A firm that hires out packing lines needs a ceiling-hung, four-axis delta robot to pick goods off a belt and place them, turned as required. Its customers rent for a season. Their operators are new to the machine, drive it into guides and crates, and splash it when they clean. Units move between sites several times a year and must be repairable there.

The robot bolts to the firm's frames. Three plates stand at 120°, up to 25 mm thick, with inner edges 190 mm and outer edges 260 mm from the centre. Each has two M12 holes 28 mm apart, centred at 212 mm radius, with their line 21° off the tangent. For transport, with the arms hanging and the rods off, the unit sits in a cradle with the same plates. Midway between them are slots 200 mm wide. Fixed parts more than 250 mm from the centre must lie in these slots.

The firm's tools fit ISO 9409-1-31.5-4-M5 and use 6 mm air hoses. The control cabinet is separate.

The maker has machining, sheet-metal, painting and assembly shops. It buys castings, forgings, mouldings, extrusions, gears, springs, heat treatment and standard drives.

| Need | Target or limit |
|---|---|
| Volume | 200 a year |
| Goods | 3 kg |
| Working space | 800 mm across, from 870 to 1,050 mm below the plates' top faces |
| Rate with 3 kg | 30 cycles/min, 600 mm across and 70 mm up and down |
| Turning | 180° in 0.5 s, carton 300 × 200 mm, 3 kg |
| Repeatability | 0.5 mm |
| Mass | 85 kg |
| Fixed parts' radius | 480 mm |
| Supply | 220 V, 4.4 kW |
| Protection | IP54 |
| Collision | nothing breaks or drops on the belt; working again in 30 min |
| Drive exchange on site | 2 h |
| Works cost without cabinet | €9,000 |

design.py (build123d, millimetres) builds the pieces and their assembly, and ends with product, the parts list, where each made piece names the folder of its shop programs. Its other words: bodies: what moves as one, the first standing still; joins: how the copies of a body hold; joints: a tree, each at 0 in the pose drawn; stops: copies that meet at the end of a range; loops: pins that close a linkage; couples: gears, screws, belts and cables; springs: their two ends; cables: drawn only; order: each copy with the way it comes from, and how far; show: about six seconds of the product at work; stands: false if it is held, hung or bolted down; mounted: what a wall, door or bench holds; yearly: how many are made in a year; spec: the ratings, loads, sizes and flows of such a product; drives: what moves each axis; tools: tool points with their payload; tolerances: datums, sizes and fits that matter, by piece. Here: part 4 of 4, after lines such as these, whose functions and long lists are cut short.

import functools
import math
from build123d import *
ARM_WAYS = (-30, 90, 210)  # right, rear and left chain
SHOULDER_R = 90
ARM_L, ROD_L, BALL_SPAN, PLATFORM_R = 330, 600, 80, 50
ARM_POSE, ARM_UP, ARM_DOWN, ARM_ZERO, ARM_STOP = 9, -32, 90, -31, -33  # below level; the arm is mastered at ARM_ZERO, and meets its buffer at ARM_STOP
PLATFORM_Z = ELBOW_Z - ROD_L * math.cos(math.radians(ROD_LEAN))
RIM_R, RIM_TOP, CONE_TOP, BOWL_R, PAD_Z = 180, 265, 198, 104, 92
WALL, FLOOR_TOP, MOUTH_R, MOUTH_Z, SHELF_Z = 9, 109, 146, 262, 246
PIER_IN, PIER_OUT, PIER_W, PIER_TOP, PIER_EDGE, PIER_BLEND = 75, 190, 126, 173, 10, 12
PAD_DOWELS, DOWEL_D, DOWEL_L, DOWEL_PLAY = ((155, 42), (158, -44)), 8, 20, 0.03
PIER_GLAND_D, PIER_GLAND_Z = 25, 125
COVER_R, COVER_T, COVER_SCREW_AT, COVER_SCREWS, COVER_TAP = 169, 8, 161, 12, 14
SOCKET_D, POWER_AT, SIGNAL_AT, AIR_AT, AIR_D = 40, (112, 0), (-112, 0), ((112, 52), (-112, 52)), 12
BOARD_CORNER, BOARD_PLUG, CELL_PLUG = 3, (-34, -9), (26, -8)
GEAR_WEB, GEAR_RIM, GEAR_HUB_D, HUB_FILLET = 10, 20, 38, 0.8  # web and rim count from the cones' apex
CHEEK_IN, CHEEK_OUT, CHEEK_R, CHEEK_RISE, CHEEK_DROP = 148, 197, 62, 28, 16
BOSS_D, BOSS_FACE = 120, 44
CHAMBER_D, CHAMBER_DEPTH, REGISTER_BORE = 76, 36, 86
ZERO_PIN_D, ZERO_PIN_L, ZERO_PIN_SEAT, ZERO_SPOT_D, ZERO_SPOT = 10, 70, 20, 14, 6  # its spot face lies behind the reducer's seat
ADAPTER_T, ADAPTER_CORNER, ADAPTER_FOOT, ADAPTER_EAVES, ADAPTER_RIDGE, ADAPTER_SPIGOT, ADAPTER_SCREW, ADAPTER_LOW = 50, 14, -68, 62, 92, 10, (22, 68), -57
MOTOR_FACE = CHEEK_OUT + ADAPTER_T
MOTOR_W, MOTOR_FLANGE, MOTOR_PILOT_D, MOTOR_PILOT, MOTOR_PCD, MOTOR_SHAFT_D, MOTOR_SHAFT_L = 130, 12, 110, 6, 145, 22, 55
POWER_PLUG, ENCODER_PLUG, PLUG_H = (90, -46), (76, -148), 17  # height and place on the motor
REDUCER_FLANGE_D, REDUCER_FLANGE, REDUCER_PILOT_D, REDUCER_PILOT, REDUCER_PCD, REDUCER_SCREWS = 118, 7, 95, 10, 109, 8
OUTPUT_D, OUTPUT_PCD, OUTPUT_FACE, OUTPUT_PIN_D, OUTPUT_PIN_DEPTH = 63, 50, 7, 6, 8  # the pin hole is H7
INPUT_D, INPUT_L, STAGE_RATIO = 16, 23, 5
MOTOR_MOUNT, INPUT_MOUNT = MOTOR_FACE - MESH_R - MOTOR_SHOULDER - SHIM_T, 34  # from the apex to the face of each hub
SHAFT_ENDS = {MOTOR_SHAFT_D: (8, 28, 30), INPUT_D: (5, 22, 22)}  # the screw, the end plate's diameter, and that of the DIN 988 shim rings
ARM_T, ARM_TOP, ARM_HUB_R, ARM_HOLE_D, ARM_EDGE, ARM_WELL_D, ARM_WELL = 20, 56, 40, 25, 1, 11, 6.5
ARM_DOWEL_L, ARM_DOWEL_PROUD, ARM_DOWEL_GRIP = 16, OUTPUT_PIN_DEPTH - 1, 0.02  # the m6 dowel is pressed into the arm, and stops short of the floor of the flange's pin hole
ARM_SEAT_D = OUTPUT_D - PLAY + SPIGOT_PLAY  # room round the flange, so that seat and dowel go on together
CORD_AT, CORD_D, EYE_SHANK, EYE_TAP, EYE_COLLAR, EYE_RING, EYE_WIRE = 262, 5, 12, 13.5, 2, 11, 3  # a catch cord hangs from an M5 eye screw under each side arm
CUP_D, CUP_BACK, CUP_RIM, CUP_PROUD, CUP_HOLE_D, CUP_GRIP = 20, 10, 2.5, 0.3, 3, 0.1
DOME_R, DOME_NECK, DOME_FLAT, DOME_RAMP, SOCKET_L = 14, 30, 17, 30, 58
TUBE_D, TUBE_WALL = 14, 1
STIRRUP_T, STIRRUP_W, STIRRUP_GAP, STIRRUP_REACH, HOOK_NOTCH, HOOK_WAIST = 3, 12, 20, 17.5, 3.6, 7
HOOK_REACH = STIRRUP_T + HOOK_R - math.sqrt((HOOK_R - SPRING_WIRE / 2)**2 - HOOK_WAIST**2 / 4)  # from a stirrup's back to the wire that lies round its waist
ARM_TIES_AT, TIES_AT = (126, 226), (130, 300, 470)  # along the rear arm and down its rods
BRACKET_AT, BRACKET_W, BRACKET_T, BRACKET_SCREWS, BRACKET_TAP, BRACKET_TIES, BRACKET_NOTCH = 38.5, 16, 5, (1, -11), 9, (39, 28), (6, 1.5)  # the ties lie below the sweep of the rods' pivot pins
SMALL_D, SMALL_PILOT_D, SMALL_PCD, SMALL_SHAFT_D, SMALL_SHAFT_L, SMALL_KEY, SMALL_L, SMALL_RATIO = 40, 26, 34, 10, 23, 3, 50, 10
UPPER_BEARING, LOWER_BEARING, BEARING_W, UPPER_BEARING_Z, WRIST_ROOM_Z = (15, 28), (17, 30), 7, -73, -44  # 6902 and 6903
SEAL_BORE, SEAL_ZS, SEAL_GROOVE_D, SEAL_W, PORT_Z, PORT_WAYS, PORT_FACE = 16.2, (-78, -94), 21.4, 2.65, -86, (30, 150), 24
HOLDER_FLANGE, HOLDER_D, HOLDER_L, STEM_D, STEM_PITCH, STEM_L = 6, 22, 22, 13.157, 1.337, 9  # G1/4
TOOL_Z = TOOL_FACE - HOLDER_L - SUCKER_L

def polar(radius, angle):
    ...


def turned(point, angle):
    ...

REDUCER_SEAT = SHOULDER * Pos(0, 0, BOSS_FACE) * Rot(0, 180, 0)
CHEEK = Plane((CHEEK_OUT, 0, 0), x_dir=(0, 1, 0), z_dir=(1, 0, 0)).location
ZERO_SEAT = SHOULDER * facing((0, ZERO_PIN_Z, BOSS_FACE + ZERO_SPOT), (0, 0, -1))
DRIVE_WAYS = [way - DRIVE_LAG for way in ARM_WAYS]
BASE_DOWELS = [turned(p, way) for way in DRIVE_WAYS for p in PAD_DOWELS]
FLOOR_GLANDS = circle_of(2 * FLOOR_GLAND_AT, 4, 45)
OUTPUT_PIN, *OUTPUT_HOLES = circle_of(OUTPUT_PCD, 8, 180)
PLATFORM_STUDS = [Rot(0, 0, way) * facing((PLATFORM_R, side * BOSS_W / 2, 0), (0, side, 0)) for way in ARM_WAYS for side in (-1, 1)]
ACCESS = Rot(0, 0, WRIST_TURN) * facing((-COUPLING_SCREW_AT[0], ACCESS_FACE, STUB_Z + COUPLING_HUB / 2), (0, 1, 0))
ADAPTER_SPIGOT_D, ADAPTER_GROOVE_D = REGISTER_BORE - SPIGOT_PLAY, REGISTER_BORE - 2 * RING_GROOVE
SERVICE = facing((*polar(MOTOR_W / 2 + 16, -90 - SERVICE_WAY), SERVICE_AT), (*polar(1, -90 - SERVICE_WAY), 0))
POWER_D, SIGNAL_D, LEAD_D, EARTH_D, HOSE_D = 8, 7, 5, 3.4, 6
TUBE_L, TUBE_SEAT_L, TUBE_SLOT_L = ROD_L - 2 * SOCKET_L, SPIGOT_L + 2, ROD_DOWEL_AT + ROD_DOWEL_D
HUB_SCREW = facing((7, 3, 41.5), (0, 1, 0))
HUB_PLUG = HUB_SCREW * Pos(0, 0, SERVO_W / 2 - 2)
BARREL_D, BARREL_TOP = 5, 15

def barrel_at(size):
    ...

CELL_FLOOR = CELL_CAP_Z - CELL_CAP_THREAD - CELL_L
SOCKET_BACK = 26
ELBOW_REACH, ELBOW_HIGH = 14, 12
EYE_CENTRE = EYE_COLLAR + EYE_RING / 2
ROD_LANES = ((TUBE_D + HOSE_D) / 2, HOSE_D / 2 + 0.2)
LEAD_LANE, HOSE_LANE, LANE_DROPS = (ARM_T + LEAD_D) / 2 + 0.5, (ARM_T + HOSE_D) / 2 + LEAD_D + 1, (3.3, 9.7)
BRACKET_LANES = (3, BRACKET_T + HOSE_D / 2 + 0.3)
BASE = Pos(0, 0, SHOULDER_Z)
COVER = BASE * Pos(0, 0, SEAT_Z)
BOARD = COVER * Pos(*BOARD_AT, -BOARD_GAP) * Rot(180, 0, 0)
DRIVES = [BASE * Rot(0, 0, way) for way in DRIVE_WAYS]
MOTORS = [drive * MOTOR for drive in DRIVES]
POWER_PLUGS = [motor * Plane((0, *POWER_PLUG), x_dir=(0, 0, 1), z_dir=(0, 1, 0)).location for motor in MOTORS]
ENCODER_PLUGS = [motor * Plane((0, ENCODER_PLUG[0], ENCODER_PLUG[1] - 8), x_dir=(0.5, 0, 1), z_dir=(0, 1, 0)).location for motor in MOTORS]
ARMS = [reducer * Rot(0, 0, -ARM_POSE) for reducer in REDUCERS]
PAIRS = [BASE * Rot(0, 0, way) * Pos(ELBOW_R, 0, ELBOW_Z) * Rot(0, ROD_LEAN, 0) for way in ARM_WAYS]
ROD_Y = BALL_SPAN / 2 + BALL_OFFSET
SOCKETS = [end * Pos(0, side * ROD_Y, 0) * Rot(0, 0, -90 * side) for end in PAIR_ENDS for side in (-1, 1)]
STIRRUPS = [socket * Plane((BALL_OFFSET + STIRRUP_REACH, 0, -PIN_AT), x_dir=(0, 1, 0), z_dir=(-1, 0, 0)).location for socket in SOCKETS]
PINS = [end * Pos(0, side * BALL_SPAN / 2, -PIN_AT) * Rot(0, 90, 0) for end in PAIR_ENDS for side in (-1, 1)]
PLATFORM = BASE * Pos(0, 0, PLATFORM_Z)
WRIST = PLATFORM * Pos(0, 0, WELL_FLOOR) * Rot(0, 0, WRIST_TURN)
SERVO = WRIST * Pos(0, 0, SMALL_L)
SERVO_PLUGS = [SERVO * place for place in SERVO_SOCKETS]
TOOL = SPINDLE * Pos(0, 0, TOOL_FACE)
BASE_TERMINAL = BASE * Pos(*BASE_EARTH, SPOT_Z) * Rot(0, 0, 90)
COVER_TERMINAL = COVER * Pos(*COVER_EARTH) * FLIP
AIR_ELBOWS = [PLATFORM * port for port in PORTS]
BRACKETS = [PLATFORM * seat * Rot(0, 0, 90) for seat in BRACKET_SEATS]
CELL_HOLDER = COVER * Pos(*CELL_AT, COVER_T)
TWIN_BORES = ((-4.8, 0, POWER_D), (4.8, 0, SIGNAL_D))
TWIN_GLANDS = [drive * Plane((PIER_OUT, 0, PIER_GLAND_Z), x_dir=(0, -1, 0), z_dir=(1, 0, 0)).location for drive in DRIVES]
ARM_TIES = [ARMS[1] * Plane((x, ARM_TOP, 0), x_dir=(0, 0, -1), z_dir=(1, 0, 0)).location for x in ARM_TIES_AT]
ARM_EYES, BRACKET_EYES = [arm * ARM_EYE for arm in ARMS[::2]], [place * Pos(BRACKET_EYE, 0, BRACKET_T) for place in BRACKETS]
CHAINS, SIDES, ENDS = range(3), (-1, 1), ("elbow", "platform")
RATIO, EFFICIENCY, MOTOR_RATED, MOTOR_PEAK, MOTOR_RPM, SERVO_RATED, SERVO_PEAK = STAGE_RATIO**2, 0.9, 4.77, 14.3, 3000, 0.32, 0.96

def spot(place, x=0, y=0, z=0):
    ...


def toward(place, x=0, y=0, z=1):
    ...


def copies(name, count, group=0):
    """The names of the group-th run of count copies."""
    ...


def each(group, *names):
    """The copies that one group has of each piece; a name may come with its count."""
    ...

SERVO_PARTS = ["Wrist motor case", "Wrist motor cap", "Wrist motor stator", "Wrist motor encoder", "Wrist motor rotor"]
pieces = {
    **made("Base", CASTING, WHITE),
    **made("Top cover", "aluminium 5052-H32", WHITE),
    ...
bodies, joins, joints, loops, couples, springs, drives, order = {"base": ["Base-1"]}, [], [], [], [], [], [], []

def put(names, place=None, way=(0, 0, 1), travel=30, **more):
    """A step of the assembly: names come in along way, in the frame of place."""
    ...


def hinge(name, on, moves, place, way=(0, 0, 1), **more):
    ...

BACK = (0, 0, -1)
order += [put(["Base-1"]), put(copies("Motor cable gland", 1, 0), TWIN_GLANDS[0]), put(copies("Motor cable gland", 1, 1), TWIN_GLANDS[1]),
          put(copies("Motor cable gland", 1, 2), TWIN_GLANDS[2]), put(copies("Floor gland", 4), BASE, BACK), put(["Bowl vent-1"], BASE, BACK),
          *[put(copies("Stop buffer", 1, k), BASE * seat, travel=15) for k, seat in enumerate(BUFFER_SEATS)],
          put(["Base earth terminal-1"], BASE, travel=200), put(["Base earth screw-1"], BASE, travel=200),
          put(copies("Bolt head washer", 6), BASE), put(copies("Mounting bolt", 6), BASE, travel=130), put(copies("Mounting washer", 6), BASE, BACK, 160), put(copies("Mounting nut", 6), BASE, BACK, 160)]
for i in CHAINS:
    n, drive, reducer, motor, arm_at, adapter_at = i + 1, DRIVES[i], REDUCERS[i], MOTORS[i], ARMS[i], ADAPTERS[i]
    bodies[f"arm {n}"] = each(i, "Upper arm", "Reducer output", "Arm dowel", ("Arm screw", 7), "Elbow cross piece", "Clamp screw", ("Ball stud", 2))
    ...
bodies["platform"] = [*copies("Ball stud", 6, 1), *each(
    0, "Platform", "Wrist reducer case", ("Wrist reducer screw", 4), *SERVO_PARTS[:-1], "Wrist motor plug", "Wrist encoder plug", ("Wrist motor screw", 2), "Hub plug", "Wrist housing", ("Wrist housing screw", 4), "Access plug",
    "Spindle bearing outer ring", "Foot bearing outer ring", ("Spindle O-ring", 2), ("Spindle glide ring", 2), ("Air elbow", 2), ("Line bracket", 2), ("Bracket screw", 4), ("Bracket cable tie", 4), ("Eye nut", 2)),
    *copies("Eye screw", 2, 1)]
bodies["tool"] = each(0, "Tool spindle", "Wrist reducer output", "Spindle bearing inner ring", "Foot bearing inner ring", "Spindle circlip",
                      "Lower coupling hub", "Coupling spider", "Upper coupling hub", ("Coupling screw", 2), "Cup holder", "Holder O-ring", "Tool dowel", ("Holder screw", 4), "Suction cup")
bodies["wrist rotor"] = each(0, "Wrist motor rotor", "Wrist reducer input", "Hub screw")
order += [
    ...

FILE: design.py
    {"group": "wrist", "steps": [
        put(["Wrist housing-1"]), put(["Spindle O-ring-1"], PLATFORM, travel=60), put(["Spindle glide ring-1"], PLATFORM, travel=60),
        put(["Spindle O-ring-2"], PLATFORM, BACK, 40), put(["Spindle glide ring-2"], PLATFORM, BACK, 40), put(["@spindle"], PLATFORM, BACK, 90),
        put(each(0, "Spindle bearing outer ring", "Spindle bearing inner ring"), PLATFORM, travel=55), put(["Spindle circlip-1"], PLATFORM, travel=50),
        put(["@lower hub"], PLATFORM, travel=45), put(["Coupling spider-1"], PLATFORM, travel=35),
        *[put(copies("Air elbow", 1, k), place, travel=15) for k, place in enumerate(AIR_ELBOWS)]]},
    {"group": "holder", "steps": [put(["Cup holder-1"]), put(["Tool dowel-1"], PLATFORM, travel=15), put(["Holder O-ring-1"], PLATFORM, travel=10)]},
    {"group": "platform", "steps": [
        put(["Platform-1"]), *[put(copies("Ball stud", 1, 6 + k), PLATFORM * place, travel=16) for k, place in enumerate(PLATFORM_STUDS)],
        put(each(0, "Wrist reducer case", "Wrist reducer output", "Wrist reducer input"), PLATFORM, travel=60), put(copies("Wrist reducer screw", 4), PLATFORM, BACK, 20),
        put(["@upper hub"], PLATFORM, BACK, 20), put(["@wrist"], PLATFORM, BACK), put(copies("Wrist housing screw", 4), PLATFORM, travel=50), put(each(0, *SERVO_PARTS), PLATFORM), put(copies("Wrist motor screw", 2), PLATFORM, travel=80),
        put(["Hub screw-1"], WRIST * HUB_SCREW, travel=70), put(["Hub plug-1"], WRIST * HUB_PLUG, travel=50),
        put(["Access plug-1"], PLATFORM * ACCESS, travel=15),
        put(["Wrist encoder plug-1"], SERVO_PLUGS[0], travel=10), put(["Wrist motor plug-1"], SERVO_PLUGS[1], travel=10),
        *[put(names, place, travel=15) for k, place in enumerate(BRACKETS) for names in ([f"@bracket {k + 1}"], copies("Bracket screw", 2, k))],
        put(["@holder"], PLATFORM, BACK, 15), put(copies("Holder screw", 4), PLATFORM, BACK, 35),
        put(["Suction cup-1"], PLATFORM, BACK, 15)]}]

# The controller sets the shoulders' ranges. It also keeps the tool in a space 800 mm across, from 155 mm below the drawn pose to 45 mm above it, which narrows to 650 mm at 95 mm above it.
# There the rods lean 42 degrees at most and no links meet; outside it, far-apart shoulder angles bring a stirrup against its arm or rod.
# It allows 15 m/s2 with 3 kg and 50 m/s2 with light goods; at the rim of the lowest 100 mm, outside 700 mm, the 50 fall to 33. No cup then lifts, even without friction.
# In a crash the cups let go before a stud or rod is harmed, the catch cords take the platform, and the drives stop on their following error.
SWING = [-48, 48]
BALL_RANGE = {"tilt": SWING, "lean": SWING, "turn": [-110, 110]}  # a ball turns freely about its stud, as far as the linkage takes it
hanging = []
for i in CHAINS:
    n, pair = i + 1, PAIRS[i]
    for s, side in enumerate(SIDES):
        rod, ends = f"rod {n}{'ab'[s]}", (4 * i + s, 4 * i + s + 2)
        tube_name, across = f"Forearm tube-{2 * i + s + 1}", toward(pair, 0, side, 0)
        bodies[rod] = [tube_name, *[name for k in ends for name in each(k, "Socket end", "Rod dowel", "Ball cup", "Pivot pin", "Pivot clip")]]
        joints.append({"name": f"elbow {n}{'ab'[s]}", "type": "ball", "on": f"arm {n}", "moves": rod, "at": spot(pair, 0, side * BALL_SPAN / 2), "axis": across, "range": BALL_RANGE})
        lower = spot(pair, 0, side * BALL_SPAN / 2, -ROD_L)
        if i == s == 0:
            joints.append({"name": "platform ball", "type": "ball", "on": rod, "moves": "platform", "at": lower, "axis": across, "range": BALL_RANGE})
        else:
            loops.append({"type": "ball", "between": [rod, "platform"], "at": lower, "axis": across})
        steps = [put([tube_name])]
        for k in ends:
            joins += [[f"Socket end-{k + 1}", tube_name, "glue"], [*each(k, "Rod dowel", "Socket end"), "press"], [*each(k, "Ball cup", "Socket end"), "press"], [*each(k, "Pivot pin", "Socket end"), "press"],
                      *[[name, f"Spring stirrup-{k + 1}", "press"] for name in copies("Stirrup bush", 2, k)]]
            order.append({"group": f"stirrup {k + 1}", "steps": [put(each(k, "Spring stirrup")), put([f"Stirrup bush-{2 * k + 1}"], PINS[k], BACK, 4), put([f"Stirrup bush-{2 * k + 2}"], PINS[k], travel=4)]})
            order.append({"group": f"socket {k + 1}", "steps": [put(each(k, "Socket end")), put(each(k, "Rod dowel", "Ball cup"), SOCKETS[k], (1, 0, 0), 15)]})
            steps += [put([f"@socket {k + 1}"], SOCKETS[k]), put([f"@stirrup {k + 1}"], SOCKETS[k], (1, 0, 0), 20),
                      put(each(k, "Pivot pin"), PINS[k], travel=35), put(each(k, "Pivot clip"), PINS[k], (-1, 0, 0), 10)]
        order.append({"group": rod, "steps": steps})
        hanging.append(put([f"@{rod}"], pair, (0, side, 0), 12))
    for e, end in enumerate(ENDS):
        k, link = 4 * i + 2 * e, f"{end} link {n}"
        spring_name, stirrups = f"Rod spring-{2 * i + e + 1}", copies("Spring stirrup", 2, k // 2)
        # A spring keeps its length as the rods lean, so it stands with its two stirrups as one stiff link; a spring puller stretches it 4 mm to slip its second hook over the back
        bodies[link] = [spring_name, *stirrups, *copies("Stirrup bush", 4, k // 2)]
        joints.append(hinge(link, f"rod {n}a", link, PINS[k], range=SWING))
        loops += [{"between": [link, f"rod {n}b"], "at": spot(PINS[k + 1], z=leg * STIRRUP_GAP / 2), "axis": toward(PINS[k + 1])} for leg in SIDES]
        springs.append({"copy": spring_name, "from": [link, spot(STIRRUPS[k], z=HOOK_REACH)], "to": [link, spot(STIRRUPS[k + 1], z=HOOK_REACH)]})
        hanging.append(put([spring_name], pair, (1, 0, 0), 20))
order += [hanging[0], put(["@platform"], PAIRS[0], (0, 1, 0), 12), *hanging[1:]]

joints += [hinge("wrist", "platform", "tool", PLATFORM * Pos(0, 0, UPPER_BEARING_Z + BEARING_W / 2), range=[-360, 360]), hinge("wrist rotor", "platform", "wrist rotor", SERVO * Pos(0, 0, 3))]
couples.append({"follows": "wrist rotor", "drive": "wrist", "ratio": SMALL_RATIO, "between": ["Wrist reducer input-1", "Wrist reducer output-1"], "unit": True})
drives.append({"joint": "wrist", "by": ["Wrist motor stator-1", "Wrist motor rotor-1"], "rated": round(SERVO_RATED * SMALL_RATIO * EFFICIENCY, 1),
               "peak": round(SERVO_PEAK * SMALL_RATIO * EFFICIENCY, 1), "speed": MOTOR_RPM * 6 / SMALL_RATIO, "brake": False})
joins += [["Wrist motor rotor-1", "Wrist reducer input-1", "clamp"], ["Tool dowel-1", "Cup holder-1", "press"], ["Hub plug-1", "Wrist reducer case-1", "press"],
          ["Upper coupling hub-1", "Wrist reducer output-1", "clamp"], ["Lower coupling hub-1", "Tool spindle-1", "clamp"],
          *[["Coupling spider-1", f"{end} coupling hub-1", "press"] for end in ("Lower", "Upper")],
          *[join for name in ("Spindle", "Foot") for join in ([f"{name} bearing outer ring-1", "Wrist housing-1", "glue"], [f"{name} bearing inner ring-1", "Tool spindle-1", "press"])],
          *[[name, f"Line bracket-{k + 1}", "tie"] for k in (0, 1) for name in copies("Bracket cable tie", 2, k)],
          *[[name, "Upper arm-2", "tie"] for name in copies("Arm cable tie", 2)], *[[name, f"Forearm tube-{3 + s}", "tie"] for s in (0, 1) for name in copies("Rod cable tie", 3, s)]]
# The service lead is locked by its coupling ring, and the wrist motor's plugs by their latches
joins += [["Service lead-1", "Motor frame-1", "press"], *[[name, "Wrist motor case-1", "press"] for name in each(0, "Wrist motor plug", "Wrist encoder plug")]]
bodies["arm 1"] += ["Eye screw-1"]
bodies["arm 2"] += copies("Arm cable tie", 2)
bodies["arm 3"] += ["Eye screw-2"]
bodies["rod 2a"] += copies("Rod cable tie", 3, 0)
bodies["rod 2b"] += copies("Rod cable tie", 3, 1)

order += [
    *[put(copies("Eye screw", 1, k), place, travel=15) for k, place in enumerate(ARM_EYES)],
    put(copies("Arm cable tie", 2), in_place="tied"), put(copies("Rod cable tie", 6), in_place="tied"), put(copies("Bracket cable tie", 4), in_place="tied"), put(["Service lead-1", "Service connector-1"], MOTORS[0] * SERVICE),
    {"group": "cover", "steps": [
        put(["Top cover-1"]), put(["Power socket-1", "Signal socket-1", *copies("Air inlet", 2)], COVER, travel=35), put(copies("Socket nut", 2), COVER, BACK), put(["Cell holder-1"], COVER, travel=70),
        put(copies("Board spacer", 4), COVER, BACK, 10),
        put(["Battery board-1"], COVER, BACK, 10), put(copies("Board screw", 4), COVER, BACK, 20), put(["Cover earth terminal-1"], COVER, BACK, 10), put(["Cover earth screw-1"], COVER, BACK, 20)]},
    put(["Cover gasket-1"], COVER, travel=40), put(["@cover"], COVER, travel=60), put(copies("Cover screw", COVER_SCREWS), COVER, travel=40),
    put(["Encoder cell-1"], COVER, travel=70), put(["Cell cap-1"], COVER, travel=15)]


def via(body, place, point, way):
    return [body, spot(place, *point), toward(place, *way)]


def cable(d, finish, *through):
    return {"d": d, "finish": finish, "through": list(through)}


# Supply, all from the cabinet through the two sockets in the cover. The cabinet holds each drive's breaker and the 24 V fuses.
#   three-phase 220 V from the drives of axes 1 to 3, 5.2 A rated and 16 A peak each, on 0.75 mm2 cores with earth: power socket to each motor's power plug
#   three-phase 220 V from the drive of axis 4, 1.1 A rated and 3.3 A peak, with earth: power socket to the wrist motor's right plug
#   protective earth, 1.5 mm2: power socket to a screw of its own in the base, and to one in the cover
#   24 V from the safety relay's delayed brake outputs, 0.6 A a brake, in the same three cables
#   5 V from the drives, 0.15 A an encoder, with its serial pair: signal socket to each encoder plug and the wrist motor's left plug
#   3.6 V from the lithium cell in its holder, through the battery board, 0.1 mA an encoder: the board's lead joins the encoder cables at the signal socket
#   vacuum and blow-off air from the cell's ejector: one inlet in the cover each, to the elbows on the wrist housing
# The stop button at the cabinet gives a category 1 stop (SS1): the drives brake along the path at the working rate, with the vacuum left on, and 0.5 s later the relay cuts their torque and the brake outputs.
# If the mains fail, the drives' DC link and a 24 V buffer carry the same ramp. So the brakes close at rest, and only hold: 125 N m a shoulder, four times what 3 kg asks.
# Every line from cover to base makes a lap of the bowl, which lets the cover lift 400 mm and stand beside the robot while its contacts are clicked in or a drive is changed.
SOCKET_END = COVER_T - SOCKET_BACK
LAP_R, LAP_STEP = 80, 9
LAP_ZS = iter(range(SHELF_Z - 10, FLOOR_TOP, -LAP_STEP))


def lap(start, depth, leave):
    """From a fitting in the cover down to the next free level, and anticlockwise round the bowl to the way where the line leaves."""
    z, first = next(LAP_ZS), math.degrees(math.atan2(start[1], start[0])) + 45
    sweep = (leave - 70 - first - 180) % 360 + 180
    ways = [first + sweep * k / 6 for k in range(7)]
    return [via("base", COVER * Pos(*start), (0, 0, depth), BACK), *[via("base", BASE, (*polar(LAP_R, way), z), (*polar(1, way + 90), 0)) for way in ways]]


def through_base(start, depth, outlet):
    """From a fitting in the cover, by its lap, down through a gland in the bowl's floor."""
    x, y = FLOOR_GLANDS[outlet]
    return [*lap(start, depth, math.degrees(math.atan2(y, x))), *[via("base", BASE, (x, y, z), BACK) for z in (FLOOR_TOP + 2, PAD_Z - 22)]]


def down_rear_chain(lane, drop, side, across):
    """From under the bowl, round the shoulder, through the arm's ties, round the elbow and through the ties of one rear rod."""
    rod, out = f"rod 2{'ab'[side > 0]}", lane + 5
    return [via("base", BASE, (-out - 2, 36, 10 - drop), (-0.1, 1, -0.6)), via("arm 2", ARMS[1], (15, -drop, -out), (1, 0.7, 0)),
            *[via("arm 2", tie, (lane, -drop, 0), (0, 0, 1)) for tie in ARM_TIES], via("arm 2", ARMS[1], (ARM_L + 34, ARM_TOP - 6 - drop, -out - 2), (1, -0.5, 0)),
            via(rod, PAIRS[1], (62, side * (28 + across), -25), (-0.3, side * 0.3, -1)), *[via(rod, PAIRS[1], (ROD_LANES[0], side * (ROD_Y + across), -at), BACK) for at in TIES_AT]]


def along_bracket(k, side, way):
    """Through the two ties of a line bracket: up for a way of 1, down for -1."""
    return [via("platform", BRACKETS[k], (x, side * BRACKET_LANES[0], BRACKET_LANES[1]), (way, 0, 0)) for x in BRACKET_TIES[::-way]]


LEAD_BEND, LEAD_SWEEP, LEAD_ROLLS = 15.5, 20, ((-135, 5, 5, -5, 25, 15, -155, 45), (-145, -70, -35, 40, 5))


def into_plug(k):
    """From a line bracket's ties round its edge to the wrist motor, inside the sweep of the rods. Counted from the plug, each arc is rolled against the one before."""
    places = [SERVO_PLUGS[1 - k] * Pos(0, 0, 7)]
    for roll in LEAD_ROLLS[k]:
        places.append(places[-1] * Rot(0, 0, roll) * Pos(LEAD_BEND, 0) * Rot(0, LEAD_SWEEP, 0) * Pos(-LEAD_BEND, 0))
    return [via("platform", place, (0, 0, 0), BACK) for place in places[::-1]]


# The wrist motor's two leads and the two hoses are tied along the rear chain, with a loop at shoulder, elbow and platform; the last loop ends at a line bracket.
cables = []
for k, (side, socket_at, air_at, drop) in enumerate(zip(SIDES, (POWER_AT, SIGNAL_AT), AIR_AT, LANE_DROPS)):
    rod, way = f"rod 2{'ab'[k]}", PORT_WAYS[k]
    cables.append(cable(LEAD_D, "black rubber", *through_base(socket_at, SOCKET_END, k), *down_rear_chain(LEAD_LANE, drop, side, -ROD_LANES[1]),
                        via(rod, PAIRS[1], (17, side * (ROD_Y + 15), 86 - ROD_L), (0.1, side * 0.1, -1)),
                        via("platform", BRACKETS[k], (10, side * 10, 51), (-0.4, -side * 0.5, -0.8)), via("platform", BRACKETS[k], (8, -side, 20), (0.5, -side * 0.3, -0.8)),
                        *along_bracket(k, -side, 1), *into_plug(k)))
    cables.append(cable(HOSE_D, "#d4d4d8 plastic", *through_base(air_at, COVER_T - 20, 3 - k), *down_rear_chain(HOSE_LANE, drop, side, ROD_LANES[1]),
                        via(rod, PAIRS[1], (-4, side * (ROD_Y + 52), 80 - ROD_L), (-0.9, side * 0.2, -0.7)),
                        via("platform", BRACKETS[k], (BRACKET_TIES[0] + 11, side * 2, 10), (-0.8, side * 0.1, -0.3)), *along_bracket(k, side, -1),
                        via("platform", PLATFORM, (*polar(BRACKET_AT + BRACKET_LANES[1], way), -22), BACK), via("platform", AIR_ELBOWS[k], (ELBOW_REACH, 0, ELBOW_HIGH), (-1, 0, 0))))

# Two elastic catch cords, 440 long, run taut from the side arms to the platform over a span of 470 to 610. They keep 8 mm or more from every rod, and hold the platform up if the cups let go.
for body, top, foot in zip(("arm 1", "arm 3"), ARM_EYES, BRACKET_EYES):
    leave, arrive = Vector(spot(top, z=EYE_CENTRE)), Vector(spot(foot, z=EYE_CENTRE))
    span = list((arrive - leave).normalized())
    cables.append(cable(CORD_D, "#d4d4d8 plastic", [body, list(leave), span], ["platform", list(arrive), span]))

for i in CHAINS:
    for (x, _, d), start, plug, reach in zip(TWIN_BORES, (POWER_AT, SIGNAL_AT), (POWER_PLUGS[i], ENCODER_PLUGS[i]), (19, 16)):
        pole = Vector(*start) + Vector(*polar(10, DRIVE_WAYS[i]))
        beside = [via("base", DRIVES[i], (MOTOR_FACE + 40, -38, 98), (1, 0, -0.25))] if d == SIGNAL_D else []
        cables.append(cable(d, "black rubber", *lap((pole.X, pole.Y), SOCKET_END, DRIVE_WAYS[i]), via("base", DRIVES[i], (135, -x, PIER_GLAND_Z + 3), (1, 0, -0.1)),
                            via("base", TWIN_GLANDS[i], (x, 0, -8), (0, 0, 1)), via("base", TWIN_GLANDS[i], (x, 0, 22), (0, 0, 1)), *beside, via("base", plug, (reach, 0, PLUG_H - 6.5), (-1, 0, 0))))

cables += [
    cable(EARTH_D, "#9acd32 plastic", *lap((POWER_AT[0], POWER_AT[1] - 14), SOCKET_END, DRIVE_WAYS[0] + 20), via("base", BASE_TERMINAL, (barrel_at(6), 0, BARREL_TOP), BACK)),
    cable(EARTH_D, "#9acd32 plastic", via("base", COVER * Pos(*POWER_AT), (-7, -12, SOCKET_END), BACK), via("base", COVER, (91, -21, -36), (-3, -2, 0)), via("base", COVER_TERMINAL, (barrel_at(4), 0, BARREL_TOP), BACK)),
    cable(3, "red plastic", via("base", CELL_HOLDER, (0, 0, CELL_FLOOR - 4), BACK), via("base", CELL_HOLDER, (4, -20, CELL_FLOOR - 18), (0.2, -1, 0.2)), via("base", COVER, (0, 40, -36), (0.1, -1, 0)), via("base", BOARD, (*CELL_PLUG, 8), BACK)),
    cable(3, "red plastic", via("base", BOARD, (*BOARD_PLUG, 8), (0, 0, 1)), via("base", COVER, (-80, 8, -32), (-1, 0, 0)), via("base", COVER * Pos(*SIGNAL_AT), (0, 12, SOCKET_END), (0, 0, 1)))]


def reach(x, y, z, turn=0):
    """The four joint values that move the platform by x, y, z from where it is drawn."""
    move = {"wrist": turn}
    for n, way in enumerate(ARM_WAYS, 1):
        out, across = turned((x, y), -way)
        out, down = out + PLATFORM_R - SHOULDER_R, -PLATFORM_Z - z
        span = math.hypot(out, down)
        angle = math.atan2(down, out) - math.acos((span**2 + ARM_L**2 - ROD_L**2 + across**2) / (2 * ARM_L * span))
        move[f"shoulder {n}"] = round(math.degrees(angle) - ARM_POSE, 1)
    return move


PICK, PLACE, LIFT = (-300, -60), (300, 60), 70
product = {
    "name": "Four-axis delta picking robot, 3 kg, 800 mm",
    "yearly": 200,
    "pieces": pieces,
    "bodies": bodies,
    "joins": joins,
    "joints": joints,
    "stops": [{"joint": f"shoulder {n}", "at": ARM_STOP - ARM_POSE, "between": [f"Upper arm-{n}", f"Stop buffer-{n}"]} for n in (1, 2, 3)],
    "loops": loops,
    "couples": couples,
    "springs": springs,
    "drives": drives,
    "tools": [{"on": "Suction cup-1", "at": spot(PLATFORM, z=TOOL_Z), "payload_kg": 3}],
    "cables": cables,
    "order": order,
    "show": [{"move": reach(*PICK, LIFT), "seconds": 0.8}, {"move": reach(*PICK, 5), "seconds": 0.5}, {"move": reach(*PICK, LIFT), "seconds": 0.5},
             {"move": reach(0, 0, 95, 180), "seconds": 0.7}, {"move": reach(*PLACE, LIFT, 360), "seconds": 0.7}, {"move": reach(*PLACE, 5, 360), "seconds": 0.5},
             {"move": reach(*PLACE, LIFT, 360), "seconds": 0.5}, {"move": reach(0, -340, 40, 180), "seconds": 0.9}, {"move": reach(0, 0, 0), "seconds": 0.9}],
    "stands": False,
    "mounted": ["Base-1"],  # its bolts stand in the lugs as delivered; on site the frame's plates go between lugs and washers
    "tolerances": {
        "Base": {"general": "ISO 2768-mK", "datums": [[0, 0, PAD_Z]], "features": [{"at": [*p, PAD_Z + 5], "d": DOWEL_D + DOWEL_PLAY, "size": "H7", "position": 0.04} for p in BASE_DOWELS]},
        "Drive housing": {"general": "ISO 2768-mK", "datums": [[PIER_IN + 4, -20, PAD_Z]],
                          "features": [*[{"at": [*p, PAD_Z - 5], "d": DOWEL_D - 0.02, "size": "H7", "position": 0.035} for p in PAD_DOWELS],
                                       {"at": spot(CHEEK, 0, -REGISTER_BORE / 2, -5), "size": "H7", "position": 0.05}, {"at": spot(REDUCER_SEAT, REDUCER_PILOT_D / 2, 0, -5), "size": "H7", "position": 0.05},
                                       {"at": spot(CHEEK, 0, CHEEK_R), "place": 0.05}, {"at": spot(REDUCER_SEAT, BOSS_D / 2 - 6), "place": 0.05},
                                       {"at": spot(ZERO_SEAT, z=-10), "d": ZERO_PIN_D - 0.02, "size": "H7", "position": 0.05}]},
        "Upper arm": {"general": "ISO 2768-mK", "datums": [[0, ARM_HOLE_D / 2 + 3, OUTPUT_FACE], [ARM_SEAT_D / 2, 0, OUTPUT_FACE + 1]],
                      "features": [{"at": [ARM_SEAT_D / 2, 0, OUTPUT_FACE + 1], "size": "H7", "position": 0.03},
                                   {"at": [*OUTPUT_PIN, 0], "d": OUTPUT_PIN_D - ARM_DOWEL_GRIP, "size": "H7", "position": 0.03}]},
        "Motor adapter": {"general": "ISO 2768-mK", "datums": [[0, CHEEK_R - 5, 0], [ADAPTER_SPIGOT_D / 2, 0, -2]],
                          "features": [{"at": [ADAPTER_SPIGOT_D / 2, 0, -2], "size": [-0.02, 0.02]}, {"at": [MOTOR_PILOT_D / 2, 0, ADAPTER_T - 3], "size": [0, 0.04], "position": 0.05},
                                       {"at": [0, CHEEK_R + 5, ADAPTER_T], "place": 0.05}]},
        # The teeth run true to bore and hub face within 0.03, and their pitch holds within 0.015.
        **{name: {"general": "ISO 2768-fH", "datums": [[0, GEAR_HUB_D / 2 - 3, -mount], [0, bore / 2, 10 - mount]],
                  "features": [{"at": [0, bore / 2, 10 - mount], "size": "H6", "ra": 0.4}, {"at": [0, SHAFT_ENDS[bore][1] / 2, -GEAR_WEB], "place": 0.05}]}
           for name, bore, mount in (("Motor gear", MOTOR_SHAFT_D, MOTOR_MOUNT), ("Reducer gear", INPUT_D, INPUT_MOUNT))},
        "Forearm tube": {"general": "ISO 2768-mK", "datums": [[0, TUBE_D / 2 - 0.5, 0]], "features": [{"at": [0, TUBE_D / 2 - 0.5, TUBE_L], "place": 0.05}]},
        "Socket end": {"general": "ISO 2768-mK", "datums": [[0, TUBE_D / 2 - 0.5, -SOCKET_L]], "features": [{"at": [0, 0, 0], "d": CUP_D, "size": "H7", "position": 0.05}]},
    },
    # The first air way carries 0.6 bar of vacuum, and the second 1 bar to blow the load off
    "spec": {"grams": 78000, "volts": 220, "watts": 4400, "ip": 54, "flows": [{"of": "air", "bar": 1, "in": spot(port, z=2), "out": spot(TOOL, z=-HOLDER_L - 3), "bore": 2.5} for port in AIR_ELBOWS]},
}
